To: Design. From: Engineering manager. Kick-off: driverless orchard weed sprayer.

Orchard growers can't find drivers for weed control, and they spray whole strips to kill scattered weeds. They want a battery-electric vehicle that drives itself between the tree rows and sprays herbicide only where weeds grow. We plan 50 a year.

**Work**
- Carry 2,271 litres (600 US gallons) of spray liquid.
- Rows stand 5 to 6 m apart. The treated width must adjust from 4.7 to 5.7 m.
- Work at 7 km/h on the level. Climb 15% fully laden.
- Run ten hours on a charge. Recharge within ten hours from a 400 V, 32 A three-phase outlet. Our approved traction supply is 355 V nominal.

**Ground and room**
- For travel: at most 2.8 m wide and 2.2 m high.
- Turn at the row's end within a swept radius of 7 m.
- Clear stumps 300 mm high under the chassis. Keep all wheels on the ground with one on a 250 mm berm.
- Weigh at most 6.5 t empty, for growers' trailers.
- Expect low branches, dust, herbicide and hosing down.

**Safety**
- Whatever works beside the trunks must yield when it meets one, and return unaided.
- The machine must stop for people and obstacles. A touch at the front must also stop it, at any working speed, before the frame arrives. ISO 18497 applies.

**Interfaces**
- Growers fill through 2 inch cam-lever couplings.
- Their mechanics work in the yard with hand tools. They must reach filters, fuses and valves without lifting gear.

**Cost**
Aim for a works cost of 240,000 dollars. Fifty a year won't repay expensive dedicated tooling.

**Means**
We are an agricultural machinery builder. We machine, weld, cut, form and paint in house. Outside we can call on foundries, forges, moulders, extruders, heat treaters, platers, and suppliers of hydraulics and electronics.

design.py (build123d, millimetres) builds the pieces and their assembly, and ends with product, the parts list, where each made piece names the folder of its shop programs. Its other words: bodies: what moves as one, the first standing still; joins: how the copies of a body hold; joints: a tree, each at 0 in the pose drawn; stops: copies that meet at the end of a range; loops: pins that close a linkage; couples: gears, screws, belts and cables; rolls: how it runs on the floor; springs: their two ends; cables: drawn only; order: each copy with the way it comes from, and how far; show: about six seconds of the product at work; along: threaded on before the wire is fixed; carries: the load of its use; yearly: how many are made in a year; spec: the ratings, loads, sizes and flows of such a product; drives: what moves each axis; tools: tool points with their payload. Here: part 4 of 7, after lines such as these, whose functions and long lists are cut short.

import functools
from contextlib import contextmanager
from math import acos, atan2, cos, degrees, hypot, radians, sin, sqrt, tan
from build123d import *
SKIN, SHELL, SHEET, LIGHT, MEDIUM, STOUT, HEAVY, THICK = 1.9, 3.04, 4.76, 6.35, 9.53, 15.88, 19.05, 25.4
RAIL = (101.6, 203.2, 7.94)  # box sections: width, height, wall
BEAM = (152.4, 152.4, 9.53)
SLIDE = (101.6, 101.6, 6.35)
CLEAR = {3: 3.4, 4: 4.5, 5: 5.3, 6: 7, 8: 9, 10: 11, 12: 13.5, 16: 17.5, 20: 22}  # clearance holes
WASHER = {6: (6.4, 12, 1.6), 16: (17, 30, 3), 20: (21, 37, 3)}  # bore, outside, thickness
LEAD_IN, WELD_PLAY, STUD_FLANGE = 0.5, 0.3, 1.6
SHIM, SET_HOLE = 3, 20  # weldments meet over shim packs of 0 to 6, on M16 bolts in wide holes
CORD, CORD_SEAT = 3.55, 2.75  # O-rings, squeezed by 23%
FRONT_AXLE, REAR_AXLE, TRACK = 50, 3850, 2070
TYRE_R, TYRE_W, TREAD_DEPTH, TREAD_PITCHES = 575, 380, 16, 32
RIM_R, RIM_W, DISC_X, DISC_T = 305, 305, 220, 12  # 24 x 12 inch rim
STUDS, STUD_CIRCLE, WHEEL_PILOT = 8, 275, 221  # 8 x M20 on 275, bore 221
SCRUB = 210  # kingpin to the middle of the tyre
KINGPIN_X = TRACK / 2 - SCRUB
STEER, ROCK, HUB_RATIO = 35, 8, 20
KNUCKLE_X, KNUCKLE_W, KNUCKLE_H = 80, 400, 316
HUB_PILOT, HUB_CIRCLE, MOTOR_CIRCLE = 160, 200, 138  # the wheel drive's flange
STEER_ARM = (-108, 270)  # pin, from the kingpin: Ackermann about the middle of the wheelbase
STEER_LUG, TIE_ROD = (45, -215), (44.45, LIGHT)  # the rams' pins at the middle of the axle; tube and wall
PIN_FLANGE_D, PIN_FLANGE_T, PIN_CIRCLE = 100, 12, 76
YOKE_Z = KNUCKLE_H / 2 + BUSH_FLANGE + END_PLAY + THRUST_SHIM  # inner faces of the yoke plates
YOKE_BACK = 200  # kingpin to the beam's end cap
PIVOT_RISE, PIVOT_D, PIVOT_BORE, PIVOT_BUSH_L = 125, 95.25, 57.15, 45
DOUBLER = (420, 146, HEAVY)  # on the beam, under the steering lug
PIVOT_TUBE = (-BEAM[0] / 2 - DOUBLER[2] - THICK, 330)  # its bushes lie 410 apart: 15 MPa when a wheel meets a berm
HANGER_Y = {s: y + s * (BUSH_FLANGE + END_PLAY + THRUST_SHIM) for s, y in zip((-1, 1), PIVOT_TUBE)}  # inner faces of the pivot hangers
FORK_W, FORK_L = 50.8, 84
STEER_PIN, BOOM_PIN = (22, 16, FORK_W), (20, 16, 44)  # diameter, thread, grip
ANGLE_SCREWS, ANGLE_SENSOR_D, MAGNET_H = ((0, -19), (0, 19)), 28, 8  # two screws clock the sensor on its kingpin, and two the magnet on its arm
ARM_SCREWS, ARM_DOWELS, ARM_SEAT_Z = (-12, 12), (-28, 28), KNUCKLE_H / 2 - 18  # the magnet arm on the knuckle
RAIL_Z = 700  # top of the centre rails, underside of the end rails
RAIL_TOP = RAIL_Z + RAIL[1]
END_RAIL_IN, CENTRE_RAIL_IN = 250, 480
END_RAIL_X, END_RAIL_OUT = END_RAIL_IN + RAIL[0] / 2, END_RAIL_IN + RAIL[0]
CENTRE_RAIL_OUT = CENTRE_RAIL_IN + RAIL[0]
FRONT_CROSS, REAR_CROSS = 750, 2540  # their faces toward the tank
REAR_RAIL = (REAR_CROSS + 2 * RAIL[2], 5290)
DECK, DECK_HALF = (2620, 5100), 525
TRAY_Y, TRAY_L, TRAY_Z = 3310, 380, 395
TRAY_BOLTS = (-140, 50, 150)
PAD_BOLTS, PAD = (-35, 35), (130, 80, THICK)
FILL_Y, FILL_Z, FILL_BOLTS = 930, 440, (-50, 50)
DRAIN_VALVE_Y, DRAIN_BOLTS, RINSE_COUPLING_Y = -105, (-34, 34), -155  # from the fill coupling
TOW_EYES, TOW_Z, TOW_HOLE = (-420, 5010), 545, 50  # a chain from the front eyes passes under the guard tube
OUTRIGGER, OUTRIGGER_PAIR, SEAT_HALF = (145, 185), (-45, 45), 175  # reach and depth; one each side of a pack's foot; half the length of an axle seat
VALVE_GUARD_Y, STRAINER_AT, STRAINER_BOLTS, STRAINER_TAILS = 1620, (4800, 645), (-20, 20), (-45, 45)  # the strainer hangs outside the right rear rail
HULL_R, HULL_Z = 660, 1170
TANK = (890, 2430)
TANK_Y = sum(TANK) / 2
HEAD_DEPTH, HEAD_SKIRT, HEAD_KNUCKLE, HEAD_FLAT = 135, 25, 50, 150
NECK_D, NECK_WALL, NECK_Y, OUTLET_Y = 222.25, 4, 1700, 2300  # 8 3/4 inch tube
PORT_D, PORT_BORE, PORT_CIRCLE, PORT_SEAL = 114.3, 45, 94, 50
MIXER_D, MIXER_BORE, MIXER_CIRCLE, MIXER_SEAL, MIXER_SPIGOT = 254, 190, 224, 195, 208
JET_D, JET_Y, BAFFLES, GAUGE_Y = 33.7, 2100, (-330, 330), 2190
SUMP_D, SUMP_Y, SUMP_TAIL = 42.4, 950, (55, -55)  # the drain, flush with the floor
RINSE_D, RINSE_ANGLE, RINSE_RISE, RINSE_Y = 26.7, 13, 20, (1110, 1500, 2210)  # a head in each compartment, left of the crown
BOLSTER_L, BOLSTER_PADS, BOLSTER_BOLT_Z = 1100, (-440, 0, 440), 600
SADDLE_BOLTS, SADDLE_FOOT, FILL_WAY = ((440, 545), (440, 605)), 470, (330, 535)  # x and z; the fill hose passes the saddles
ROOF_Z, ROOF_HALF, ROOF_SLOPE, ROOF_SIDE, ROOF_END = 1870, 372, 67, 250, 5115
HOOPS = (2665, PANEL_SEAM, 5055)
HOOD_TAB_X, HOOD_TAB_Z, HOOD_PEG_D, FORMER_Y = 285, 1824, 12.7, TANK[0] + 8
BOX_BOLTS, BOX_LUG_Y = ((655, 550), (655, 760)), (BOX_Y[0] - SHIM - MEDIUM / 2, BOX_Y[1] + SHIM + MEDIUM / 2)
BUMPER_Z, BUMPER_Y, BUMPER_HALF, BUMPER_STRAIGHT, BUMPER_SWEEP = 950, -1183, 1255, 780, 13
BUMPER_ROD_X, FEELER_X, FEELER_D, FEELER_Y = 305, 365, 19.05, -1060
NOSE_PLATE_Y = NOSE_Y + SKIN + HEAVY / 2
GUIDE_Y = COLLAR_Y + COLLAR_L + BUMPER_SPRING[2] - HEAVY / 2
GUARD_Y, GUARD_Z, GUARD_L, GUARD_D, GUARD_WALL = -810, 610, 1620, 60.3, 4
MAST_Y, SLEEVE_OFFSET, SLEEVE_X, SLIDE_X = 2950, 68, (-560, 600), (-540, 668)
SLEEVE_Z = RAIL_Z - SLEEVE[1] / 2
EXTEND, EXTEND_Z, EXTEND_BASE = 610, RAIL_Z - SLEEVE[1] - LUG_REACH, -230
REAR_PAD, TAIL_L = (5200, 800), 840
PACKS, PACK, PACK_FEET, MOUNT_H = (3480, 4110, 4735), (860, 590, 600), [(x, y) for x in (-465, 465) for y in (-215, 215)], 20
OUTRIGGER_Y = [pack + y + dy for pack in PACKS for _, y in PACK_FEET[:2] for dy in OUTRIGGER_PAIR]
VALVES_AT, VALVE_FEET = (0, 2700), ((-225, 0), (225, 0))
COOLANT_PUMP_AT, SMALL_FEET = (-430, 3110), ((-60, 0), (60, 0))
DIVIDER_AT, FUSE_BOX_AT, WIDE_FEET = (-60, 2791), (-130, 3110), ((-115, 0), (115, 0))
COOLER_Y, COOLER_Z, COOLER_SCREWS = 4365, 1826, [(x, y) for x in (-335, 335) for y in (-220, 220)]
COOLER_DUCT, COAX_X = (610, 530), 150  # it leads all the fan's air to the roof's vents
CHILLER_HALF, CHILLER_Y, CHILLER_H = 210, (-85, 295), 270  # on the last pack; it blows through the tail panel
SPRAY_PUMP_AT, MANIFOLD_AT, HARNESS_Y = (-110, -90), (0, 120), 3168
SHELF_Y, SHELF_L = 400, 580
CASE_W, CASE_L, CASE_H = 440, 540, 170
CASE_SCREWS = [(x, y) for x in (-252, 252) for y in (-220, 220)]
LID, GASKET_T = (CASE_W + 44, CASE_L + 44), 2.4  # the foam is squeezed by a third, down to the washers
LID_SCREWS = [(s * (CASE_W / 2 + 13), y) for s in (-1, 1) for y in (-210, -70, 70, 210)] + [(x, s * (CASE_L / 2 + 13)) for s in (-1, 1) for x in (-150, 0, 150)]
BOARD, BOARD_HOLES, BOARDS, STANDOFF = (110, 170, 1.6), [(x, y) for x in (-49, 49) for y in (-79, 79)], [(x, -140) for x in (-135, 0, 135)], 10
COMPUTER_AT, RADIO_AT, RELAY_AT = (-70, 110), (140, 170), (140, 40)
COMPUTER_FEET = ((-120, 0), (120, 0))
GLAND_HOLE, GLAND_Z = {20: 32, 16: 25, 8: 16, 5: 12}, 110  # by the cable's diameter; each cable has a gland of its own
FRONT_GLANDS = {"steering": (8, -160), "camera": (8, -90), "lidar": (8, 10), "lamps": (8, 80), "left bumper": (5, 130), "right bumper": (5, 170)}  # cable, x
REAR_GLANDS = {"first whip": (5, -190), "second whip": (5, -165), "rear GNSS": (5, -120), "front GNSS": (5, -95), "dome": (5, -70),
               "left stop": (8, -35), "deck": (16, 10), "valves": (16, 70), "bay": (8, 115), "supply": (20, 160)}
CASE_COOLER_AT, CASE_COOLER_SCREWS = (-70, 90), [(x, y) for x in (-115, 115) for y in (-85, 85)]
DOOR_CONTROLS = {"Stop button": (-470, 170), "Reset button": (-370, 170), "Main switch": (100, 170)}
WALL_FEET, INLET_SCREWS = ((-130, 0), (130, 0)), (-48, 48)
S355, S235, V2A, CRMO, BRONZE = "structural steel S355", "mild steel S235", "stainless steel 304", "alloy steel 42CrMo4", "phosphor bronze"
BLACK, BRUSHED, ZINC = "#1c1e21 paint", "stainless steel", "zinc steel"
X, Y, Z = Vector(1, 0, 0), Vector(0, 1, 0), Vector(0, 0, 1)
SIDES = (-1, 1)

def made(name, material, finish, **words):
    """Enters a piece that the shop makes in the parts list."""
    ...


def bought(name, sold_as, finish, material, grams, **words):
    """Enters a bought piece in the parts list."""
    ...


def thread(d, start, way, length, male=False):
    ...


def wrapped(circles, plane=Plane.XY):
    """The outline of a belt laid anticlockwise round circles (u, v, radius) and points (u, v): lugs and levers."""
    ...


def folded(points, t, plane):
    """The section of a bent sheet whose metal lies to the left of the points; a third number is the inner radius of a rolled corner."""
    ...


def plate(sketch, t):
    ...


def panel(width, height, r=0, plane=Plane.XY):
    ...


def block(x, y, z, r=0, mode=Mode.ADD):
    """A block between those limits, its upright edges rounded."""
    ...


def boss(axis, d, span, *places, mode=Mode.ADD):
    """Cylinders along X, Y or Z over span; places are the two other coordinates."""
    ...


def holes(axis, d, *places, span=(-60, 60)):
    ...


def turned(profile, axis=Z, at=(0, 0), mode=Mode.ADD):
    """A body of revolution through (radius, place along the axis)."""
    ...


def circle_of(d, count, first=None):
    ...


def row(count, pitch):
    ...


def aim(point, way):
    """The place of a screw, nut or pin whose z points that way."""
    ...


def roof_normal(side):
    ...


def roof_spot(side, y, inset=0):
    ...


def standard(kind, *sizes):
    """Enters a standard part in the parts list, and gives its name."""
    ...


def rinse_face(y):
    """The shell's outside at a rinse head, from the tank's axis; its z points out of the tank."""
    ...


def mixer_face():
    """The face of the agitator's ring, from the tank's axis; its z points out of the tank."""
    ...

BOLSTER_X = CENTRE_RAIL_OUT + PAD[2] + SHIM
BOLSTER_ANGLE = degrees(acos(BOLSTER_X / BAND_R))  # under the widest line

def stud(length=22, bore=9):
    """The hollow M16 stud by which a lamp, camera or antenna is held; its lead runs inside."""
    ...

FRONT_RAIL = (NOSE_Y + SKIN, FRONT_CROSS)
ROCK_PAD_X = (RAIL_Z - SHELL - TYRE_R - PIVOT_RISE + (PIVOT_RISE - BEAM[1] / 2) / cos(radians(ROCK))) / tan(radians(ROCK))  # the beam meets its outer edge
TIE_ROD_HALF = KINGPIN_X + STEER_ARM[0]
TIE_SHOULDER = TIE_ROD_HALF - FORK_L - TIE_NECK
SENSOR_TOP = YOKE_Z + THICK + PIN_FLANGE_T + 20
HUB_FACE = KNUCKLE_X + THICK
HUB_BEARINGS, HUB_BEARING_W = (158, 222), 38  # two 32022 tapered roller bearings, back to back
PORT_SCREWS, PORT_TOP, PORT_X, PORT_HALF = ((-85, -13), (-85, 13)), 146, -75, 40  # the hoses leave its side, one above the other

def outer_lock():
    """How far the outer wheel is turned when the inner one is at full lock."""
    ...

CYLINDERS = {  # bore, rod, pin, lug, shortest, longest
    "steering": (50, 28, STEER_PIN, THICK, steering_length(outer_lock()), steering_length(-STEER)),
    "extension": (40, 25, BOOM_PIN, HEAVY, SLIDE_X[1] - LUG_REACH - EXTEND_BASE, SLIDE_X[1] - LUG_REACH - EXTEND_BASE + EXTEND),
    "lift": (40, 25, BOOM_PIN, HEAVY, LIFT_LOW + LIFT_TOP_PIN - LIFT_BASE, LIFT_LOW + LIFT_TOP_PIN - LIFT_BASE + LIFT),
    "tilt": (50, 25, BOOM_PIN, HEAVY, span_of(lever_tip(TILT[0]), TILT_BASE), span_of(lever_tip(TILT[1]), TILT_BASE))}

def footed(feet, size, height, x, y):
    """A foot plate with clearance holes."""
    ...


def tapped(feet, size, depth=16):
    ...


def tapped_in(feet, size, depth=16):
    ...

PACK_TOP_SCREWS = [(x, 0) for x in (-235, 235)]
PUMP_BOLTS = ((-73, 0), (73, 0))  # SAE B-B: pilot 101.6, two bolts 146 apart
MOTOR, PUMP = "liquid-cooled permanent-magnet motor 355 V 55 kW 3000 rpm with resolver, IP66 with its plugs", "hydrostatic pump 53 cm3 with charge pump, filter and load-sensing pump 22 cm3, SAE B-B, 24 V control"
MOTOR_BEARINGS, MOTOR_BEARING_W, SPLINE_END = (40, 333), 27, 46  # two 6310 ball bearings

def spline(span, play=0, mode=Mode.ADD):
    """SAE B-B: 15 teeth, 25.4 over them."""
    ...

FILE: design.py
@bought("Pump stack", PUMP, BLACK, "cast iron", 52000)
def make_pump_stack():
    with BuildPart() as p:
        extrude(wrapped([(*PUMP_BOLTS[0], 18), (0, -2, 64), (*PUMP_BOLTS[1], 18), (0, 2, 64)], Plane.YZ), 16, -X)
        boss(X, 101.5, (0, 10))
        boss(X, 110, (-90, -16))
        block((-300, -90), (-95, 95), (-95, 105), 20)
        block((-250, -140), (-45, 45), (105, 150), 8)  # displacement control
        block((-420, -300), (-55, 55), (-65, 65), 25)
        holes(X, CLEAR[12], *PUMP_BOLTS, span=(-17, 1))
        turned([(0, 10), (15.05, 10), (15.05, -130), (62, -130), (62, -250), (15.05, -250), (15.05, -340), (26, -340), (26, -380), (0, -380)], X, mode=Mode.SUBTRACT)
    return p.part


@bought("Pump shaft", PUMP, "steel", CRMO, 10000)
def make_pump_shaft():
    with BuildPart() as p:
        turned([(0, 11), (15, 11), (15, -130), (58, -130), (58, -250), (15, -250), (15, -341), (25, -341), (25, -379), (0, -379)], X)  # the two cylinder blocks
        spline((11, SPLINE_END))
    return p.part


@bought("Valve block", "load-sensing proportional valve block, ten sections with port reliefs, 24 V 1.2 A coils, with plug rail and return filter", ZINC, "cast iron", 27000)
def make_valve_block():
    with BuildPart() as p:
        footed(VALVE_FEET, 8, 8, (-245, 245), (-30, 30))
        block((-205, 205), (-45, 45), (0, 90), 4)
        boss(Z, 30, (90, 140), *[(x, 0) for x in row(10, 36)])
    return p.part


@bought("Flow divider", "four-way flow divider with normally open bypass (differential lock), brake valve and piloted tow bypass, two coils 24 V 1.2 A, and plug for four speed pickups", ZINC, "cast iron", 10000)
def make_flow_divider():
    with BuildPart() as p:
        footed(WIDE_FEET, 8, 8, (-130, 130), (-30, 30))
        block((-100, 100), (-40, 40), (0, 90), 4)
    return p.part


@bought("Fuse box", "sealed fuse and relay box 24 V 60 A with CAN splitter", "black plastic", "PA6-GF30 V0", 1300)
def make_fuse_box():
    with BuildPart() as p:
        footed(WIDE_FEET, 6, 8, (-130, 130), (-30, 30))
        block((-90, 90), (-50, 50), (0, 70), 8)
    return p.part


@bought("Coolant pump", "brushless coolant pump 24 V 150 W", "black plastic", "PPS-GF40", 2200)
def make_coolant_pump():
    with BuildPart() as p:
        footed(SMALL_FEET, 6, 8, (-75, 75), (-20, 20))
        boss(Z, 80, (0, 150))
    return p.part


CHILLER = "battery chiller 3 kW with compressor 355 V 4 A (IP66 with its plug), fan, fluid pump and header tank, on CAN"


@bought("Chiller", CHILLER, "#9aa0a6 paint", "aluminium 5052-H32", 28000)
def make_chiller():  # it holds the packs at 25 C
    with BuildPart() as p:
        footed(PACK_TOP_SCREWS, 8, 6, (-255, 255), (-40, 40))
        block((-CHILLER_HALF, CHILLER_HALF), CHILLER_Y, (0, CHILLER_H), 10)
        holes(Y, 230, (0, CHILLER_H / 2), span=(CHILLER_Y[1] - 20, CHILLER_Y[1]))  # fan
        for z in range(130, 250, 20):  # intake louvres
            for s in SIDES:
                block(sorted((s * (CHILLER_HALF - 6), s * CHILLER_HALF)), (70, 260), (z, z + 10), mode=Mode.SUBTRACT)
    return p.part


@bought("Chiller boot", CHILLER, "black rubber", "rubber EPDM", 400)
def make_chiller_boot():
    with BuildPart() as p:
        face, reach = Plane((0, CHILLER_Y[1], CHILLER_H / 2), X, Y), HOOPS[2] + LIGHT / 2 - PACKS[2] - CHILLER_Y[1]
        extrude(panel(2 * CHILLER_HALF - 20, CHILLER_H - 10, 16, face), reach, Y)
        extrude(panel(2 * CHILLER_HALF - 30, CHILLER_H - 20, 11, face), reach, Y, mode=Mode.SUBTRACT)
    return p.part


COOLER = "oil and coolant cooler with header tank, outlet boot and brushless fan 24 V 400 W"


@bought("Cooler", COOLER, "aluminium", "aluminium 3003-H14", 26000, threads=[thread(8, (x, y, 0), -Z, 16) for x, y in COOLER_SCREWS])
def make_cooler():
    with BuildPart() as p:
        block((-352, 352), (-270, 270), (-90, 0), 8)
        with BuildSketch():
            with GridLocations(24, 1, 25, 1):
                Rectangle(14, 480)  # air passes between the tubes
        extrude(amount=-90, mode=Mode.SUBTRACT)
        holes(Z, 8, *COOLER_SCREWS, span=(0, -16))
    return p.part


@bought("Cooler boot", COOLER, "black rubber", "rubber EPDM", 700)
def make_cooler_boot():
    with BuildPart() as p:
        reach = ROOF_Z - SKIN - COOLER_Z
        extrude(panel(*COOLER_DUCT, 16), reach, Z)
        extrude(panel(COOLER_DUCT[0] - 10, COOLER_DUCT[1] - 10, 11), reach, Z, mode=Mode.SUBTRACT)
        holes(Y, 6, (COAX_X, 7), span=(0, -COOLER_DUCT[1]))
    return p.part


@bought("Cooler fan", COOLER, "black plastic", "PA6-GF30", 4000)
def make_cooler_fan():
    with BuildPart() as p:
        block((-320, 320), (-255, 255), (-100, -90), 8)
        boss(Z, 430, (-170, -100))
        holes(Z, 410, span=(-170, -90))
        boss(Z, 140, (-180, -105))
        with Locations(*[Rot(0, 0, 72 * k) * Pos(135, 0, -135) * Rot(25, 0, 0) for k in range(5)]):
            Box(144, 80, 4)
        for r in range(80, 205, 11):  # finger guard
            turned([(r, -170), (r + 3, -170), (r + 3, -166), (r, -166)])
        with Locations(*[Rot(0, 0, 45 * k) * Pos(0, 0, -168) for k in range(4)]):
            Box(420, 6, 4)
    return p.part


@bought("Outlet valve", "flanged elbow ball valve 1 1/2 inch with a quick-fill valve on its tee, each with a spring-return actuator 24 V 20 W on CAN", "#2a2c30 plastic", "PP-GF30", 3000)
def make_outlet_valve():
    with BuildPart() as p:
        boss(Z, PORT_D, (-10, 0))
        boss(Z, PORT_BORE - 0.4, (0, 6))
        boss(Z, 56, (-80, -10))
        boss(Y, 50, (0, 130), (0, -50))
        boss(Y, 70, (60, 110), (0, -50))
        boss(X, 48, (-150, 0), (0, -50))
        boss(X, 70, (-125, -75), (0, -50))
        block((30, 120), (62, 132), (-80, -20), 8)  # actuators
        block((-135, -65), (30, 120), (-80, -20), 8)
        holes(Z, 38, span=(-60, 6))
        holes(Y, 38, (0, -50), span=(0, 130))
        holes(Z, CLEAR[8], *circle_of(PORT_CIRCLE, 4), span=(-10, 0))
    return p.part


@bought("Fill coupling", "flanged cam-lever adapter 2 inch with check valve, dust cap and hose tail", "#2a2c30 plastic", "PP-GF30", 650)
def make_fill_coupling():
    with BuildPart() as p:
        turned([(0, 72), (38, 72, 5), (38, 26), (31.5, 26), (31.5, 0), (28, 0), (28, -60), (0, -60)])  # 63 across: the 2 inch cam-lever standard
        extrude(wrapped([(FILL_BOLTS[0], 0, 14), (0, -2, 38), (FILL_BOLTS[1], 0, 14), (0, 2, 38)]), 10, Z)
        holes(Z, CLEAR[8], *[(x, 0) for x in FILL_BOLTS])
    return p.part


@bought("Drain valve", "flanged lockable ball valve 1 inch with hose tail, cam-lever adapter and dust cap", "#2a2c30 plastic", "PP-GF30", 550)
def make_drain_valve():  # worked by hand, and drawn shut as one piece
    with BuildPart() as p:
        turned([(0, 125), (23, 125, 4), (23, 95), (18.4, 95), (18.4, 85), (26, 85), (26, 40), (20, 40), (20, 0), (16, 0), (16, -50), (0, -50)])  # 36.7 across: the 1 inch cam-lever standard
        extrude(wrapped([(0, DRAIN_BOLTS[0], 12), (24, -1, 2), (0, DRAIN_BOLTS[1], 12), (-24, 1, 2)]), 10, Z)
        boss(Y, 16, (20, 42), (0, 62))
        block((-10, 90), (42, 50), (52, 72))  # lever
        holes(Z, CLEAR[8], *[(0, y) for y in DRAIN_BOLTS], span=(0, 10))
    return p.part


@bought("Rinse coupling", "bulkhead quick coupling 1/2 inch for clean water, with dust cap, M16", "brass", "brass CW617N", 130, threads=[thread(16, (0, 0, 0), -Z, 28, male=True)])
def make_rinse_coupling():
    with BuildPart() as p:
        turned([(0, 0), (13, 0), (13, 12), (10, 14), (10, 24), (14, 24), (14, 48, 3), (0, 48)])
        stud(28)
    return p.part


@bought("Release pump", "hand pump 10 cm3 30 bar with reservoir and tow valve: it frees the brakes and opens the loop's bypass, and charge pressure resets it", ZINC, "cast iron", 4500,
        threads=[thread(8, (0, 0, z), X, 16) for z in STRAINER_BOLTS])
def make_release_pump():  # drawn as one piece
    with BuildPart() as p:
        block((0, 90), (-65, 65), (-35, 35), 8)
        boss(X, 18, (-40, 0), (STRAINER_TAILS[1], 0))
        turned([(0, -150), (38, -150, 12), (38, -35), (0, -35)], Z, (48, 0))  # reservoir
        boss(X, 36, (90, 112), (30, 0))  # tow valve
        boss(Z, 26, (35, 75), (60, -20))
        boss(Y, 18, (-280, 10), (60, 75))  # lever
        holes(X, 8, *[(0, z) for z in STRAINER_BOLTS], span=(0, 16))
    return p.part


@bought("Spray pump", "stainless centrifugal spray pump 4 bar 150 l/min with hydraulic motor", BRUSHED, "stainless steel 316", 13000, threads=tapped_in(SMALL_FEET, 8))
def make_spray_pump():
    with BuildPart() as p:
        block((-80, 80), (-30, 30), (0, 19), 6)
        block((-40, 20), (-30, 30), (0, 90))
        turned([(0, 100), (26, 100), (26, 70), (90, 62, 10), (90, 25, 10), (45, 20), (45, -105), (0, -105)], X, (0, 110))
        boss(Z, 40, (110, 220), (44, 62))
        tapped(SMALL_FEET, 8)
    return p.part


@bought("Strainer", "pressure strainer 1 inch, 80 mesh, with shut-off valve and drain cock", "#2a2c30 plastic", "PP-GF30", 1500, threads=[thread(8, (0, 0, z), X, 16) for z in STRAINER_BOLTS])
def make_strainer():
    with BuildPart() as p:
        block((0, 110), (-75, 75), (-35, 35), 10)
        boss(X, 32, (-40, 0), *[(y, 0) for y in STRAINER_TAILS])
        turned([(0, -215), (10, -215), (10, -195), (44, -195, 20), (44, -60), (52, -60), (52, -35), (0, -35)], Z, (60, 0))  # bowl and drain cock
        boss(Z, 20, (35, 48), (70, STRAINER_TAILS[0]))
        block((55, 150), (STRAINER_TAILS[0] - 10, STRAINER_TAILS[0] + 10), (48, 58), 8)  # handle
        holes(X, 8, *[(0, z) for z in STRAINER_BOLTS], span=(0, 16))
    return p.part


@bought("Spray manifold", "spray manifold with bypass regulator, flowmeter, pressure sensor and three section valves, on CAN, 24 V 3 A", "#2a2c30 plastic", "PP-GF30", 7500, threads=tapped_in(SMALL_FEET, 8))
def make_spray_manifold():
    with BuildPart() as p:
        block((-80, 80), (-25, 25), (0, 50), 6)
        boss(X, 60, (-230, 230), (0, 70))
        for x in row(5, 90):
            block((x - 34, x + 34), (-36, 36), (80, 190), 10)
        tapped(SMALL_FEET, 8)
    return p.part


AGITATOR = "bottom-entry agitator drive: gerotor motor 20 cm3 with flange and shaft seal"
AGITATOR_L = 100  # the paddles stay covered down to 120 litres


@bought("Agitator motor", AGITATOR, BLACK, "cast iron", 11000)
def make_agitator_motor():
    with BuildPart() as p:
        turned([(15.1, -10), (MIXER_BORE / 2 - 1.2, -10), (MIXER_BORE / 2 - 0.2, -9), (MIXER_BORE / 2 - 0.2, 0), (MIXER_D / 2, 0), (MIXER_D / 2, 12), (48, 12), (48, 150), (0, 150), (0, 130), (30.2, 130), (30.2, 80), (15.1, 80)])
        holes(Z, CLEAR[10], *circle_of(MIXER_CIRCLE, 6))
    return p.part


@bought("Agitator shaft", AGITATOR, BRUSHED, "stainless steel 316", 2200, threads=[thread(16, (0, 0, -AGITATOR_L - 4), -Z, 25, male=True)])
def make_agitator_shaft():
    with BuildPart() as p:
        turned([(0, 129.8), (30, 129.8), (30, 80.2), (15, 80.2), (15, -AGITATOR_L), (12, -AGITATOR_L), (12, -AGITATOR_L - 4), (8, -AGITATOR_L - 4), (8, -AGITATOR_L - 29), (0, -AGITATOR_L - 29)])
        for s in SIDES:
            block((-15, 15), sorted((s * 9, s * 15)), (-AGITATOR_L - 4, -AGITATOR_L), mode=Mode.SUBTRACT)
    return p.part


# ---------------------------------------------------------------- charger bay and controls
@bought("Charger", "liquid-cooled on-board charger 400 V 22 kW with CAN, IP66 with its plugs", "aluminium", "aluminium A380", 24000, threads=tapped_in(WALL_FEET, 8))
def make_charger():
    with BuildPart() as p:
        block((-270, 270), (-175, 175), (0, 150), 18)
        tapped(WALL_FEET, 8)
    return p.part


@bought("Converter", "liquid-cooled DC converter 355 V to 24 V 3 kW with CAN and output fuses, IP66 with its plugs", "aluminium", "aluminium A380", 7000, threads=tapped_in(WALL_FEET, 8))
def make_converter():
    with BuildPart() as p:
        block((-160, 160), (-110, 110), (0, 90), 14)
        tapped(WALL_FEET, 8)
    return p.part


@bought("Buffer battery", "AGM battery 24 V 60 Ah in its tray, with central gas vent and 150 A fuse", "black plastic", "PP", 42000, threads=tapped_in(WALL_FEET, 8))
def make_buffer_battery():
    with BuildPart() as p:
        block((-175, 175), (-130, 130), (0, 190), 10)
        boss(Z, 18, (190, 208), (-130, 80), (130, 80))
        tapped(WALL_FEET, 8)
    return p.part


@bought("Charge inlet", "type 2 charge inlet 400 V 32 A with flap, face seal, pilot and plug lock", "black plastic", "PA6-GF30 V0", 700)
def make_charge_inlet():
    with BuildPart() as p:
        block((-58, 58), (-45, 45), (0, 5), 10)
        turned([(0, -70), (34, -70), (34, 0), (38, 5), (38, 22, 6), (0, 22)])
        holes(Z, CLEAR[6], *[(x, 0) for x in INLET_SCREWS])
    return p.part


def cable_gland(d):
    r = GLAND_HOLE[d] / 2
    turned([(d / 2, -9), (r - 1, -9), (r, -7), (r, 0), (r + 4, 0), (r + 4, 4), (d / 2 + 3, 14), (d / 2, 14)])


def gland_name(d):
    return f"snap-in cable gland {GLAND_HOLE[d]} with strain relief for a cable of {d}, IP67"


@bought("Hose gland", gland_name(20), "black rubber", "rubber EPDM", 20)
def make_hose_gland():
    with BuildPart() as p:
        cable_gland(20)
    return p.part


@bought("Cable gland", gland_name(16), "black rubber", "rubber EPDM", 12)
def make_cable_gland():
    with BuildPart() as p:
        cable_gland(16)
    return p.part


@bought("Lead gland", gland_name(8), "black rubber", "rubber EPDM", 5)
def make_lead_gland():
    with BuildPart() as p:
        cable_gland(8)
    return p.part


@bought("Small gland", gland_name(5), "black rubber", "rubber EPDM", 3)
def make_small_gland():
    with BuildPart() as p:
        cable_gland(5)
    return p.part


CASE_UNITS = ((COMPUTER_AT, COMPUTER_FEET), (RADIO_AT, ((-40, 0), (40, 0))), (RELAY_AT, ((-40, 0), (40, 0))))


@made("Control shelf", S235, BLACK)
def make_control_shelf():
    with BuildPart() as p:
        half = END_RAIL_IN
        plate(panel(2 * half + 60, SHELF_L, 10), LIGHT)
        holes(Z, 6, *CASE_SCREWS)
        holes(Z, 22, *[(x + dx, y + dy) for (x, y), feet in CASE_UNITS for dx, dy in feet])  # room for the screw heads under the case
    return p.part


@made("Control case", V2A, BRUSHED)
def make_control_case():
    with BuildPart() as p:
        half = CASE_L / 2
        plate(folded([(-half, CASE_H), (-half, 0), (half, 0), (half, CASE_H)], SKIN, Plane.YZ), CASE_W)
        for s in SIDES:  # ears for the shelf's screws
            block(sorted((s * CASE_W / 2, s * (CASE_W / 2 + 46))), (20 - half, half - 20), (0, SKIN))
        holes(Z, CLEAR[6], *CASE_SCREWS, *[(x + dx, y + dy) for (x, y), feet in CASE_UNITS for dx, dy in feet])
        holes(Z, 4.2, *[(x + dx, y + dy) for x, y in BOARDS for dx, dy in BOARD_HOLES])
        for s, glands in zip(SIDES, (FRONT_GLANDS, REAR_GLANDS)):
            for d, x in glands.values():
                holes(Y, GLAND_HOLE[d], (x, GLAND_Z), span=(0, s * CASE_L))
    return p.part


@made("Case side", V2A, BRUSHED)
def make_case_side():
    with BuildPart() as p:
        plate(panel(CASE_L, CASE_H - SKIN, 0, Plane.YZ), SKIN)
    return p.part


@made("Case rim", V2A, BRUSHED)
def make_case_rim():
    with BuildPart() as p:
        extrude(panel(*LID, 12), LIGHT, Z)
        extrude(panel(CASE_W - 20, CASE_L - 20, 10), LIGHT, Z, mode=Mode.SUBTRACT)
        holes(Z, 6, *LID_SCREWS)  # outside the gasket
    return p.part


@made("Case gasket", "foam", "black rubber")
def make_case_gasket():
    with BuildPart() as p:
        extrude(panel(CASE_W + 10, CASE_L + 10, 22), GASKET_T, Z)
        extrude(panel(CASE_W - 16, CASE_L - 16, 9), GASKET_T, Z, mode=Mode.SUBTRACT)
    return p.part


@made("Control lid", V2A, BRUSHED)
def make_control_lid():
    with BuildPart() as p:
        extrude(panel(*LID, 12), SKIN, Z)
        holes(Z, CLEAR[6], *LID_SCREWS, *[(CASE_COOLER_AT[0] + x, CASE_COOLER_AT[1] + y) for x, y in CASE_COOLER_SCREWS])
        extrude(panel(184, 134, 12, Plane((*CASE_COOLER_AT, 0))), SKIN, Z, mode=Mode.SUBTRACT)
    return p.part


@bought("Case cooler", "sealed air-to-air cabinet heat exchanger 20 W/K with two fans, 24 V 25 W, IP66", "aluminium", "aluminium 6063-T6", 4200, threads=tapped_in(CASE_COOLER_SCREWS, 6, 12))
def make_case_cooler():  # 120 W warm the case by 6 K
    with BuildPart() as p:
        block((-130, 130), (-100, 100), (0, 30), 10)
        for x in row(11, 22):
            block((x - 3, x + 3), (-95, 95), (30, 85))
        block((-120, 120), (-60, 60), (85, 115), 10)  # outer fan
        block((-90, 90), (-65, 65), (-26, 0), 10)  # inner fan
        tapped(CASE_COOLER_SCREWS, 6, 12)
    return p.part


@made("Valve board", "FR4", "green")
def make_valve_board():
    with BuildPart() as p:
        extrude(panel(*BOARD[:2]), BOARD[2], Z)
        holes(Z, 3.2, *BOARD_HOLES)
    return p.part


@bought("Computer", "fanless autonomy computer with RTK receiver and event recorder, 24 V 90 W", "#30343a paint", "aluminium 6063-T6", 4500, threads=tapped_in(COMPUTER_FEET, 6, 12))
def make_computer():
    with BuildPart() as p:
        block((-135, 135), (-95, 95), (0, 60), 5)
        for x in row(12, 22):
            block((x - 3, x + 3), (-90, 90), (60, 80))
        tapped(COMPUTER_FEET, 6, 12)
    return p.part


@bought("Radio", "data radio 900 MHz, 2.4 and 5.8 GHz with two-channel remote-stop and safety-vest receiver, 24 V 15 W", "#3060a0 paint", "aluminium 6063-T6", 700, threads=tapped_in(CASE_UNITS[1][1], 6, 12))
def make_radio():
    with BuildPart() as p:
        block((-55, 55), (-50, 50), (0, 45), 5)
        tapped(CASE_UNITS[1][1], 6, 12)
    return p.part


@bought("Safety relay", "two-channel safety relay 24 V 30 A with 80 A fuse block and CAN splitter", "#e0b000 plastic", "PA6 V0", 600, threads=tapped_in(CASE_UNITS[2][1], 6, 12))
def make_safety_relay():
    with BuildPart() as p:
        block((-55, 55), (-45, 45), (0, 85), 3)
        tapped(CASE_UNITS[2][1], 6, 12)
    return p.part


# ================================================================ where each copy goes, how it is held, and in what order
# Screws in tapped holes and plain nuts get threadlocker, which also seals those in the floor of the control case.
# A cylinder's "brake" is its load-holding valve, and its range ends where its piston does
places, bodies, joins, order = {}, {"frame": []}, [], []
joints, stops, loops, couples, springs, drives, wheels, tools = [], [], [], [], [], [], [], []
now = {"body": "frame", "at": Location(), "steps": order}


@contextmanager
def on(body=None, at=Location()):
    """What follows belongs to that body, and is placed from that station."""
    before = now["body"], now["at"]
    now.update(body=body or now["body"], at=now["at"] * at)
    yield
    now["body"], now["at"] = before


def point(*xyz):
    return list((now["at"] * Pos(*xyz)).position)

def way_of(vector):
    return list((now["at"] * Pos(vector)).position - now["at"].position)


def move(way, travel):
    if way is None:
        return {}
    return {"path": [way_of(leg) for leg in way]} if isinstance(way, list) else {"from": way_of(way.normalized()), "travel": travel}


@contextmanager
def aside(name, way, travel=300):
    """What follows is built on the bench, and then comes in from that way."""
    before, steps = now["steps"], []
    now["steps"] = steps
    yield
    now["steps"] = before
    before += [{"group": name, "steps": steps}, {"put": ["@" + name], **move(way, travel)}]


def copy_of(piece, at, body=None):
    places.setdefault(piece, []).append(now["at"] * at)
    name = f"{piece}-{len(places[piece])}"
    bodies.setdefault(body or now["body"], []).append(name)
    return name


def put(piece, at=Location(), way=None, travel=300, body=None, **held):
    """Places one copy. held: a join and the copies that it joins, such as weld=[rail]."""
    name = copy_of(piece, at, body)
    now["steps"].append({"put": [name], **move(way, travel)})
    joins.extend([name, other, how] for how, others in held.items() for other in others)
    return name


def put_unit(parts, way=None, travel=300):
    """Places the parts of one bought unit: (piece, place, body)."""
    names = [copy_of(*part) for part in parts]
    now["steps"].append({"put": names, **move(way, travel)})
    return names


def fasten(kind, sizes, spots, way=None):
    """Screws, nuts or rivets at points, their heads toward way; or at (point, way)."""
    spots = [(p, way) for p in spots] if way else spots
    return [put(standard(kind, *sizes), aim(p, w), Vector(w), (sizes[1] if len(sizes) > 1 else 2 * sizes[0]) + 4) for p, w in spots]


def bolt_through(d, length, points, way, grip):
    fasten("Bolt", (d, length), points, way)
    fasten("Lock nut", (d,), [Vector(p) - way * grip for p in points], -way)


def washered(kind, sizes, points, way):
    """Bolts or nuts, each on a washer."""
    for p in points:
        put(standard("Washer", sizes[0]), aim(p, way), way, 2 * sizes[0] + 4)
    fasten(kind, sizes, [Vector(p) + way * WASHER[sizes[0]][2] for p in points], way)


def shim(at, way, side, travel=70):
    """A shim pack behind a face, pushed in from that side with its slot first."""
    put("Shim pack", Plane(Vector(at) - way * SHIM, side.cross(way), way).location, side, travel)


def bolt_to_pads(middles, way):
    """Shims a plate against the frame's pads and bolts it on; middles lie on its inner face."""
    spots = [Vector(middle) + Y * y for middle in middles for y in PAD_BOLTS]
    for at in spots:
        shim(at, way, -Z)
    washered("Bolt", (16, 35), [at + way * MEDIUM for at in spots], way)


def stud_mounted(piece, at, t=SKIN):
    """A unit on a threaded stud, with its nut behind the panel."""
    face = Plane(at)
    name, back = put(piece, at, face.z_dir, 60), face.origin - face.z_dir * t
    if piece in DOOR_CONTROLS:
        put("Button ring", aim(back, -face.z_dir), -face.z_dir, 50)
    else:
        fasten("Nut", (16,), [back], -face.z_dir)
    return name


def on_weld_studs(piece, spots, t, wall, *more):
    """Welds studs to a wall at z = 0, lays a piece of that thickness on their flanges and nuts it down; more: the other parts of its unit."""
    for x, y in spots:
        put("Weld stud", Pos(x, y, 0), Z, 20, weld=[wall])
    put_unit([(part, Pos(0, 0, STUD_FLANGE), None) for part in (piece, *more)], Z, 20)
    fasten("Dome nut", (6,), [(x, y, STUD_FLANGE + t) for x, y in spots], Z)


def bush(piece, face, way, seat_in):
    return put(piece, aim(face, way), way, 30, press=[seat_in])


def line_eye(middle, lug):
    """The bush in the middle of an eye: upright at the steering, along y at the booms."""
    piece, way, length = ("Eye bush", Z, 25) if lug.startswith("Steering") else ("Lug bush", Y, 15)
    bush(piece, Vector(middle) + way * length / 2, way, lug)


def pinned(pin, middle, way, body):
    """A shoulder pin through a fork, and its nut."""
    _, size, grip = STEER_PIN if pin == "Steering pin" else BOOM_PIN
    with on(body):
        put(pin, aim(Vector(middle) + way * grip / 2, way), way, grip + 1.2 * size + 8)
        washered("Lock nut", (size,), [Vector(middle) - way * grip / 2], -way)


def cylinder(kind, base, tip, pin_way, barrel_body, rod_body, way, travel=300):
    along = Vector(tip) - Vector(base)
    return put_unit([(f"{kind} barrel", Plane(base, along, pin_way).location, barrel_body), (f"{kind} rod", Plane(tip, along, pin_way).location, rod_body)], way, travel)


def joint(name, kind, parent, child, at, axis, limits=None, **words):
    joints.append({"name": name, "type": kind, "on": parent, "moves": child, "at": point(*at), "axis": way_of(axis), **({"range": list(limits)} if limits else {}), **words})


def link_cylinder(kind, name, parent, child, base, tip, pin_way):
    """A cylinder swings on its base pin, and its rod closes the loop."""
    along = Vector(tip) - Vector(base)
    joint(f"{name} barrel", "hinge", parent, f"{name} barrel", base, pin_way)
    joint(f"{name} rod", "slide", f"{name} barrel", f"{name} rod", tip, along.normalized(), [length - along.length for length in CYLINDERS[kind][4:]])
    loops.append({"between": [f"{name} rod", child], "at": point(*tip), "axis": way_of(pin_way)})


def about_z(side):
    """Turns a piece of the right side round for the left."""
    return Rot(0, 0, 90 - 90 * side)


def about_y(side):
    return Rot(0, 90 - 90 * side, 0)


def lying(origin, normal):
    """The place of a flat bar that runs along y."""
    return Plane(origin, Y.cross(normal), normal).location


AXLES = {"front": Pos(0, FRONT_AXLE, TYRE_R), "rear": Pos(0, REAR_AXLE, TYRE_R) * Rot(0, 0, 180)}
HAND = {-1: "left", 1: "right"}


def corner(side):
    return Pos(side * KINGPIN_X, 0, 0) * about_y(side)


def corner_name(end, side):
    return f"{end} {HAND[side if end == 'front' else -side]}"


def slide_station(side):
    return Pos(0, MAST_Y, 0) * about_z(side)


# ---------------------------------------------------------------- the welded frame; all welds are MIG, those in stainless TIG
lugs = {}


def weld_axle(end):
    """The kingpins' seats are bored in line on this weldment, before it goes to the frame."""
    beam = put("Axle beam")
    doubler = put("Lug doubler", Pos(0, -(BEAM[0] + DOUBLER[2]) / 2, 0), -Y, weld=[beam])
    lugs[end] = put("Steering lug", Pos(0, STEER_LUG[1], 0), -Y, weld=[doubler])
    for side in SIDES:
        with on(at=Pos(side * KINGPIN_X, 0, 0) * about_z(side)):
            back = put("Yoke back", Pos(-YOKE_BACK - MEDIUM / 2, 0, 0), X, weld=[beam])
            plates = [put("Yoke plate", Pos(0, 0, s * (YOKE_Z + THICK / 2)), X, weld=[back]) for s in SIDES]
            for s in SIDES:
                put("Yoke cheek", Pos(0, s * (BEAM[0] + HEAVY) / 2, 0), Y * s, weld=[beam, back, *plates])
    return beam, doubler


def weld_frame():
    low, high = RAIL_Z - RAIL[1] / 2, RAIL_Z + RAIL[1] / 2
    cross = [put("Cross member", Pos(0, FRONT_CROSS - RAIL[0] / 2, low))]
    centre = {s: put("Centre rail", Pos(s * (CENTRE_RAIL_IN + RAIL[0] / 2), (FRONT_CROSS + REAR_CROSS) / 2, low), Y, weld=cross) for s in SIDES}
    cross.append(put("Cross member", Pos(0, REAR_CROSS + RAIL[0] / 2, low), Y, weld=centre.values()))
    front = {s: put("Front rail", Pos(s * END_RAIL_X, sum(FRONT_RAIL) / 2, high), Z, weld=cross[:1]) for s in SIDES}
    rear = {s: put("Rear rail", Pos(s * END_RAIL_X, sum(REAR_RAIL) / 2, high), Z, weld=cross[1:]) for s in SIDES}
    put("Tail member", Pos(0, REAR_RAIL[1] - 90, high), Z, weld=rear.values())
    for s in SIDES:
        for member, y in zip(cross, (FRONT_CROSS - RAIL[0] / 2, REAR_CROSS + RAIL[0] / 2)):
            put("Rail cap", Plane((s * (CENTRE_RAIL_OUT + LIGHT / 2), y, low), Y, X).location, X * s, weld=[member])
        for rail, y, way in ((front[s], FRONT_RAIL[1], 1), (rear[s], REAR_RAIL[0], -1), (rear[s], REAR_RAIL[1], 1)):
            put("Rail cap", Plane((s * END_RAIL_X, y + way * LIGHT / 2, high), X, -Y).location, Y * way, weld=[rail])
        put("Mitre cap", Plane((s * END_RAIL_X, FRONT_RAIL[0] + RAIL[1] / 2, high), X, -Y - Z).offset(LIGHT / 2).location, -Y - Z, weld=[front[s]])
        for x in (END_RAIL_IN - MEDIUM / 2, END_RAIL_OUT + MEDIUM / 2):
            put("Knee", Pos(s * x, FRONT_CROSS - RAIL[0], RAIL_Z) * Rot(0, 0, 180), -Y, 150, weld=[front[s], cross[0]])
            put("Knee", Pos(s * x, REAR_CROSS + RAIL[0], RAIL_Z), Y, 150, weld=[rear[s], cross[1]])
        for y in BOLSTER_PADS:
            put("Bolt pad", Pos(s * (CENTRE_RAIL_OUT + PAD[2] / 2), TANK_Y + y, BOLSTER_BOLT_Z), X * s, weld=[centre[s]])
        put("Bolt pad", Pos(s * (END_RAIL_OUT + PAD[2] / 2), *REAR_PAD), X * s, weld=[rear[s]])
        for y in BOX_LUG_Y:
            put("Box lug", Pos(s * CENTRE_RAIL_OUT, y, RAIL_Z) * about_z(s), X * s, weld=[centre[s]])
    put("Fill bracket", Pos(-CENTRE_RAIL_OUT - LIGHT / 2, FILL_Y, FILL_Z), -X, weld=[centre[-1]])
    for s in SIDES:
        for way, y in zip(SIDES, BAFFLES):
            put("Saddle lug", Pos(s * CENTRE_RAIL_IN, TANK_Y + y + way * (MEDIUM + SHIM), RAIL_Z) * about_z(s), -X * s, 100, weld=[centre[s]])
        for rail, y in zip((front[s], rear[s]), TOW_EYES):
            put("Tow eye", Pos(s * (END_RAIL_IN - HEAVY / 2), y, TOW_Z), -Z, weld=[rail])
        put("Strainer bracket", Pos(s * (END_RAIL_OUT + LIGHT / 2), *STRAINER_AT), X * s, weld=[rear[s]])  # the left one carries the release pump
    put("Valve guard", Pos(0, VALVE_GUARD_Y, RAIL_Z - RAIL[1] - SLIDE[1] / 2), -Z, weld=centre.values())
    pads = {s: put("Rock pad", Pos(s * (ROCK_PAD_X - 27.5), FRONT_AXLE, RAIL_Z - SHELL / 2), -Z, weld=[front[s]]) for s in SIDES}
    for s in SIDES:
        put("Pivot hanger", Pos(0, FRONT_AXLE + HANGER_Y[s] + s * THICK / 2, TYRE_R + PIVOT_RISE), Z, weld=front.values())
    nose = put("Nose plate", Pos(0, NOSE_PLATE_Y, BUMPER_Z), Z, weld=front.values())
    for s in SIDES:
        put("Rod guide", Pos(s * BUMPER_ROD_X, GUIDE_Y, BUMPER_Z), Z, weld=[front[s]])
    arms = [put("Guard arm", Pos(s * (END_RAIL_OUT + MEDIUM / 2), GUARD_Y, GUARD_Z), X * s, weld=[front[s]]) for s in SIDES]
    guard = put("Guard tube", Pos(0, GUARD_Y, GUARD_Z), X, GUARD_L, weld=arms)
    put("Control shelf", Pos(0, SHELF_Y, RAIL_TOP + LIGHT / 2), Z, weld=front.values())
    sleeves = {}
    for s in SIDES:
        with on(at=slide_station(s)):
            sleeves[s] = put("Slide sleeve", Pos(sum(SLEEVE_X) / 2, -SLEEVE_OFFSET, SLEEVE_Z), -Z, weld=rear.values())
            lugs[HAND[s]] = put("Cylinder lug", Pos(EXTEND_BASE, -SLEEVE_OFFSET, EXTEND_Z) * Rot(0, -90, 0), -Z, weld=[sleeves[s]])
    seats = {s: [put("Axle seat", Pos(s * x, REAR_AXLE, TYRE_R), -Z, weld=[rear[s]]) for x in (END_RAIL_IN - MEDIUM / 2, END_RAIL_OUT + MEDIUM / 2)] for s in SIDES}
    with on(at=AXLES["rear"]), aside("rear axle", -Z, 400):
        beam, _ = weld_axle("rear")
    joins.extend([beam, cheek, "weld"] for s in SIDES for cheek in seats[s])
    outriggers = []
    for s in SIDES:
        for y in OUTRIGGER_Y:
            wall, x = (seats[s][1], END_RAIL_OUT + MEDIUM) if abs(y - REAR_AXLE) < SEAT_HALF else (rear[s], END_RAIL_OUT)
            outriggers.append(put("Outrigger", Pos(s * x, y, RAIL_TOP) * about_z(s), Z, weld=[wall]))
    put("Deck", Pos(0, sum(DECK) / 2, RAIL_TOP), Z, weld=[*rear.values(), *outriggers])
    for s in SIDES:
        bush("Pipe cap", (s * GUARD_L / 2, GUARD_Y, GUARD_Z), X * s, guard)
    return pads, nose, sleeves


# ---------------------------------------------------------------- axles, wheel drives and steering
def fit_front_axle(pads):
    with on(at=AXLES["front"]):
        with on("front axle"), aside("front axle", -Z, 400):
            beam, doubler = weld_axle("front")
            cheeks = [put("Pivot cheek", Pos(0, y, PIVOT_RISE), Z, weld=[wall]) for y, wall in ((PIVOT_TUBE[0] + THICK / 2, doubler), ((BEAM[0] + THICK) / 2, beam))]
            tube = put("Pivot tube", aim((0, sum(PIVOT_TUBE) / 2, PIVOT_RISE), Y), Y, 250, weld=cheeks)
            for s, y in zip(SIDES, PIVOT_TUBE):
                put("Pivot bush", aim((0, y, PIVOT_RISE), Y * s), Y * s, 55, press=[tube])
        for s in SIDES:
            put("Thrust shims", aim((0, HANGER_Y[s], PIVOT_RISE), -Y * s), Z, 100)
        face = HANGER_Y[-1] - THICK
        put("Pivot pin", Plane((0, face, PIVOT_RISE), X, -Y).location, -Y, 530)
        fasten("Cap screw", (10, 25), [(x, face - PIN_FLANGE_T, PIVOT_RISE + z) for x, z in circle_of(PIN_CIRCLE, 4)], -Y)
        joint("axle rock", "hinge", "frame", "front axle", (0, 0, PIVOT_RISE), Y, (-ROCK, ROCK), holds_by="load")
    stops.extend({"joint": "axle rock", "at": -s * ROCK, "between": [beam, pads[s]]} for s in SIDES)


def fit_corner(end, side, carrier):
    name = corner_name(end, side)
    knuckle, wheel, rotor = f"{name} knuckle", f"{name} wheel", f"{name} rotor"
    with on(knuckle, corner(side)), aside(knuckle, X, 500):
        face = put("Knuckle plate", Pos(KNUCKLE_X + THICK / 2, 0, 0) * Rot(90 - 90 * side, 0, 0))
        arms = {s: put("Steering arm", Rot(90 - 90 * s, 0, 0), -X, weld=[face]) for s in SIDES}
        ears = {s: put("Knuckle ear", Pos(0, 0, s * (KNUCKLE_H - THICK) / 2), -X, weld=[face]) for s in SIDES}
        for s in SIDES:
            bush("Large bush", (0, 0, s * KNUCKLE_H / 2), Z * s, ears[s])
            line_eye((STEER_ARM[0], s * STEER_ARM[1], 0), arms[s])
        bearings = [aim((HUB_BEARINGS[0], 0, 0), X), aim((HUB_BEARINGS[1] + HUB_BEARING_W, 0, 0), -X)]
        with on(at=Rot(90 - 90 * side, 0, 0)):
            with aside(f"{name} drive", X, 300):
                parts = (("motor", knuckle), ("rotor", rotor), ("drum", wheel), ("seal", wheel), ("spindle", knuckle), ("brake", knuckle))
                motor, shaft, drum, seal, *_ = put_unit([(f"Drive {part}", Location(), body) for part, body in parts] + [(f"Drive {ring}", at, body) for ring, body in (("cone", knuckle), ("cup", wheel)) for at in bearings])
                joins.append([seal, drum, "press"])
                fasten("Cap screw", (8, 100), [(0, y, z) for y, z in circle_of(MOTOR_CIRCLE, 4)], -X)
            fasten("Cap screw", (16, 50), [(KNUCKLE_X, y, z) for y, z in circle_of(HUB_CIRCLE, 8)], -X)
            put("Port block", way=Z, travel=150)
            fasten("Cap screw", (8, 90), [(x, y, PORT_TOP) for x, y in PORT_SCREWS], Z)
    with on(carrier, Pos(side * KINGPIN_X, 0, 0) * about_z(side)):
        for s in SIDES:
            seat_z, top = s * (YOKE_Z + THICK), s * (YOKE_Z + THICK + PIN_FLANGE_T)
            put("Thrust shims", aim((0, 0, s * YOKE_Z), -Z * s), Y, 120)
            put("Kingpin", Plane((0, 0, seat_z), X, Z * s).location, Z * s, 80)
            fasten("Cap screw", (10, 25), [(x, y, top) for x, y in circle_of(PIN_CIRCLE, 4)], Z * s)
            if s > 0 > side:
                put("Steering sensor", Pos(0, 0, top), Z, 30)
                fasten("Cap screw", (4, 12), [(x, y, top + 4) for x, y in ANGLE_SCREWS], Z)
            else:
                put(standard("Set screw", 10, 10), aim((0, 0, top), Z * s), Z * s, 30)
        if side < 0:
            with on(knuckle):
                for y in ARM_DOWELS:
                    put(standard("Dowel", 8, 16), aim((HUB_FACE - 11, y, ARM_SEAT_Z), X), X, 20, press=[face])
                with aside(f"{end} magnet", X, 40):
                    put("Magnet arm")
                    put("Sensor magnet", Pos(0, 0, SENSOR_TOP + 3), -Z, 30)
                    fasten("Button screw", (4, 10), [(x, y, SENSOR_TOP + 3 + MAGNET_H + SHELL) for x, y in ANGLE_SCREWS], Z)
                fasten("Button screw", (6, 12), [(HUB_FACE + SHELL, y, ARM_SEAT_Z) for y in ARM_SCREWS], X)
    axis = X if end == "front" else -X
    joint(wheel, "hinge", knuckle, wheel, (side * TRACK / 2, 0, 0), axis)
    joint(rotor, "hinge", knuckle, rotor, (side * KINGPIN_X, 0, 0), axis)
    couples.append({"follows": rotor, "drive": wheel, "ratio": -HUB_RATIO, "between": [shaft, drum], "unit": True})
    drives.append({"joint": wheel, "by": [motor, shaft], "rated": 2600, "peak": 3200, "speed": 222, "brake": True})  # 45 cm3 at 200 and 250 bar; 8 km/h


def fit_steering(end):
    """A tie rod behind the beam and two rams before it, cross-connected so that one pushes while the other pulls."""
    carrier = "front axle" if end == "front" else "frame"
    led, trailing = (f"{corner_name(end, s)} knuckle" for s in SIDES)
    tie, rams = f"{end} tie rod", []
    with on(carrier, AXLES[end]):
        for side in SIDES:
            line_eye((side * STEER_LUG[0], STEER_LUG[1], 0), lugs[end])
            fit_corner(end, side, carrier)
        with on(tie), aside(tie, Y, 150):
            tube = put("Tie rod", Pos(0, STEER_ARM[1], 0))
            for s in SIDES:
                put("Tie rod end", aim((s * TIE_SHOULDER, STEER_ARM[1], 0), -X * s), X * s, 60, weld=[tube])
            for s in SIDES:
                put("Jam nut", aim((s * (TIE_ROD_HALF - FORK_L), STEER_ARM[1], 0), -X * s), X * s, 60)
                put("Tie rod fork", Pos(s * TIE_ROD_HALF, STEER_ARM[1], 0) * about_z(s), X * s, 60)
        for s in SIDES:
            pinned("Steering pin", (s * TIE_ROD_HALF, STEER_ARM[1], 0), Z, tie)
        joint(f"{end} steering", "hinge", carrier, led, (-KINGPIN_X, 0, 0), Z, (-STEER, int(10 * outer_lock()) / 10))
        joint(trailing, "hinge", carrier, trailing, (KINGPIN_X, 0, 0), Z)
        joint(tie, "hinge", led, tie, (-TIE_ROD_HALF, STEER_ARM[1], 0), Z)
        loops.append({"between": [tie, trailing], "at": point(TIE_ROD_HALF, STEER_ARM[1], 0), "axis": list(Z)})
        for s, knuckle in zip(SIDES, (led, trailing)):
            name, base, tip = f"{corner_name(end, s)} steering", (s * TIE_ROD_HALF, -STEER_ARM[1], 0), (s * STEER_LUG[0], STEER_LUG[1], 0)
            rams += cylinder("Steering", base, tip, Z, f"{name} barrel", f"{name} rod", -Y, 150)
            pinned("Steering pin", base, Z, f"{name} barrel")
            pinned("Steering pin", tip, Z, f"{name} rod")
            link_cylinder("steering", name, knuckle, carrier, base, tip, Z)
    drives.append({"joint": f"{end} steering", "by": rams[:2], "rated": 6500, "peak": 8700, "speed": 20, "brake": True})  # both rams at 120 and 160 bar and full lock; one is named


def fit_wheels():
    for end, station in AXLES.items():
        for side in SIDES:
            wheel = f"{corner_name(end, side)} wheel"
            with on(wheel, station * corner(side)):
                tyre, _ = put_unit([("Tyre", Pos(SCRUB, 0, 0), wheel), ("Rim", Pos(SCRUB, 0, 0), wheel)], X, 500)
                washered("Nut", (20,), [(DISC_X + DISC_T, y, z) for y, z in circle_of(STUD_CIRCLE, STUDS)], X)
            wheels.append([wheel, tyre])


# ---------------------------------------------------------------- tank and spray circuit
def fit_tank():
    with on(at=Pos(0, 0, HULL_Z)):
        middle = Pos(0, TANK_Y, 0)
        with aside("tank", Z, 900):
            bottom = put("Tank bottom", middle)
            outlet_z = -HULL_R - 20
            put("Tank outlet", Pos(0, OUTLET_Y, outlet_z), -Z, 60, weld=[bottom])
            put("Bypass jet", Pos(0, JET_Y, -HULL_R), -Z, 60, weld=[bottom])
            put("Gauge boss", aim((0, GAUGE_Y, -HULL_R), -Z), -Z, 30, weld=[bottom])
            put("Drain elbow", Pos(0, SUMP_Y, -HULL_R) * about_z(-1), -Z, 30, weld=[bottom])
            put("Agitator ring", mixer_face().location * Rot(180, 0, 0), mixer_face().z_dir, 60, weld=[bottom])
            sides = {s: put("Tank side", middle * about_z(s), X * s, weld=[bottom]) for s in SIDES}
            for s, y in zip(SIDES, BAFFLES):
                put("Baffle", middle * Pos(0, y, 0), Y * s, 600, weld=[bottom, *sides.values()])
                band = put("Saddle band", middle * Pos(0, y, 0), -Z, weld=[bottom])
                put("Tank saddle", middle * Pos(0, y, 0), -Z, weld=[band])
            top = put("Tank top", middle, Z, weld=sides.values())
            neck = put("Filler neck", Pos(0, NECK_Y, HULL_R + 16), Z, 60, weld=[top])
            for face in map(rinse_face, RINSE_Y):
                put("Rinse head", face.location, face.z_dir, 130, weld=[top])
            shell = [bottom, top, *sides.values()]
            put("Front head", aim((0, TANK[0] - HEAD_DEPTH, 0), Y), -Y, weld=shell)
            put("Rear head", aim((0, TANK[1] + HEAD_DEPTH, 0), -Y), Y, weld=shell)
            former, _ = [put("Roof former", Pos(0, y, 0), Z, weld=[top]) for y in (FORMER_Y, TANK[1] - 30)]
            for s in SIDES:
                put("Hood peg", aim((s * HOOD_TAB_X, FORMER_Y - LIGHT / 2, HOOD_TAB_Z - HULL_Z), -Y), -Y, 30, weld=[former])
                doubler = put("Bolster doubler", middle * about_z(s) * Rot(0, BOLSTER_ANGLE, 0), X * s, weld=[sides[s]])
                with on(at=Pos(s * BOLSTER_X, TANK_Y, BOLSTER_BOLT_Z - HULL_Z)):
                    bolster = put("Bolster", Pos(s * MEDIUM / 2, 0, 0), -Z, weld=[doubler])
                    put("Bolster ledge", Pos(-s * HEAVY / 2, 0, (PAD[1] + HEAVY) / 2), -Z, weld=[bolster])
                put("Tank roof bar", lying(*roof_spot(s, TANK_Y, SKIN + LIGHT / 2)), roof_normal(s), weld=[top])
        for s in SIDES:
            bolt_to_pads([(s * BOLSTER_X, TANK_Y + y, BOLSTER_BOLT_Z - HULL_Z) for y in BOLSTER_PADS], X * s)
        for way, y in zip((-Y, Y), BAFFLES):
            spots = [Vector(s * x, TANK_Y + y, z - HULL_Z) - way * MEDIUM / 2 for s in SIDES for x, z in SADDLE_BOLTS[::-1]]
            for at in spots:
                shim(at + way * MEDIUM, -way, -Z, 170)
            washered("Bolt", (16, 50), spots, -way)
            fasten("Lock nut", (16,), [at + way * (2 * MEDIUM + SHIM) for at in spots], way)
        put("Filler plug", Pos(0, NECK_Y, HULL_R + 16), Z, 60, press=[neck])  # its rubber is spread by the handle
        put("Tank gauge", aim((0, GAUGE_Y, -HULL_R - 14), -Z), -Z, 30)
        put(standard("Seal ring", PORT_SEAL, CORD), Pos(0, OUTLET_Y, outlet_z + CORD_SEAT / 2), -Z, 20)
        put("Outlet valve", Pos(0, OUTLET_Y, outlet_z), -Z, 100)
        fasten("Cap screw", (8, 20), [(x, OUTLET_Y + y, outlet_z - 10) for x, y in circle_of(PORT_CIRCLE, 4)], -Z)
        with on(at=mixer_face().location):
            put(standard("Seal ring", MIXER_SEAL, CORD), Pos(0, 0, -CORD_SEAT / 2), Z, 20)
            with on("agitator"), aside("agitator", Z, 200):
                drive = put_unit([("Agitator motor", Location(), "frame"), ("Agitator shaft", Location(), "agitator")])
                put("Agitator blade", Pos(0, 0, -AGITATOR_L) * Rot(180, 0, 0), -Z, 60)
                fasten("Lock nut", (16,), [(0, 0, -AGITATOR_L - SHEET)], -Z)
            fasten("Bolt", (10, 25), [(x, y, 12) for x, y in circle_of(MIXER_CIRCLE, 6)], Z)
            joint("agitator", "hinge", "frame", "agitator", (0, 0, 0), Z)
    drives.append({"joint": "agitator", "by": drive, "rated": 30, "peak": 42, "speed": 4800})  # 20 cm3 at 120 and 160 bar; 800 rpm
    with on(at=Plane((-CENTRE_RAIL_OUT - LIGHT, FILL_Y, FILL_Z), Y, -X).location):
        put("Fill coupling", way=Z, travel=80)
        bolt_through(8, 30, [(x, 0, 10) for x in FILL_BOLTS], Z, 10 + LIGHT)
    with on(at=Plane((-CENTRE_RAIL_OUT - LIGHT, FILL_Y + DRAIN_VALVE_Y, FILL_Z), -Y, -X).location):
        put("Drain valve", way=Z, travel=80)
        bolt_through(8, 30, [(0, y, 10) for y in DRAIN_BOLTS], Z, 10 + LIGHT)
    stud_mounted("Rinse coupling", aim((-CENTRE_RAIL_OUT - LIGHT, FILL_Y + RINSE_COUPLING_Y, FILL_Z), -X), LIGHT)


def fit_pump_tray():
    with on(at=Pos(0, TRAY_Y, TRAY_Z)):
        with aside("pump tray", -Z, 400):
            put("Pump tray")
            for piece, (x, y) in (("Spray pump", SPRAY_PUMP_AT), ("Spray manifold", MANIFOLD_AT)):
                put(piece, Pos(x, y, 0), Z, 400)
                fasten("Bolt", (8, 16), [(x + dx, y, -SHEET) for dx, _ in SMALL_FEET], -Z)
        for s in SIDES:
            fasten("Bolt", (8, 16), [(s * (END_RAIL_OUT + SHEET), y, RAIL_Z + RAIL[1] / 2 - TRAY_Z) for y in TRAY_BOLTS], X * s)
    for s, piece in zip(SIDES, ("Release pump", "Strainer")):
        with on(at=Pos(s * (END_RAIL_OUT + LIGHT), *STRAINER_AT) * about_z(s)):
            put(piece, way=X, travel=80)
            fasten("Bolt", (8, 20), [(-LIGHT, 0, z) for z in STRAINER_BOLTS[::-1]], -X)
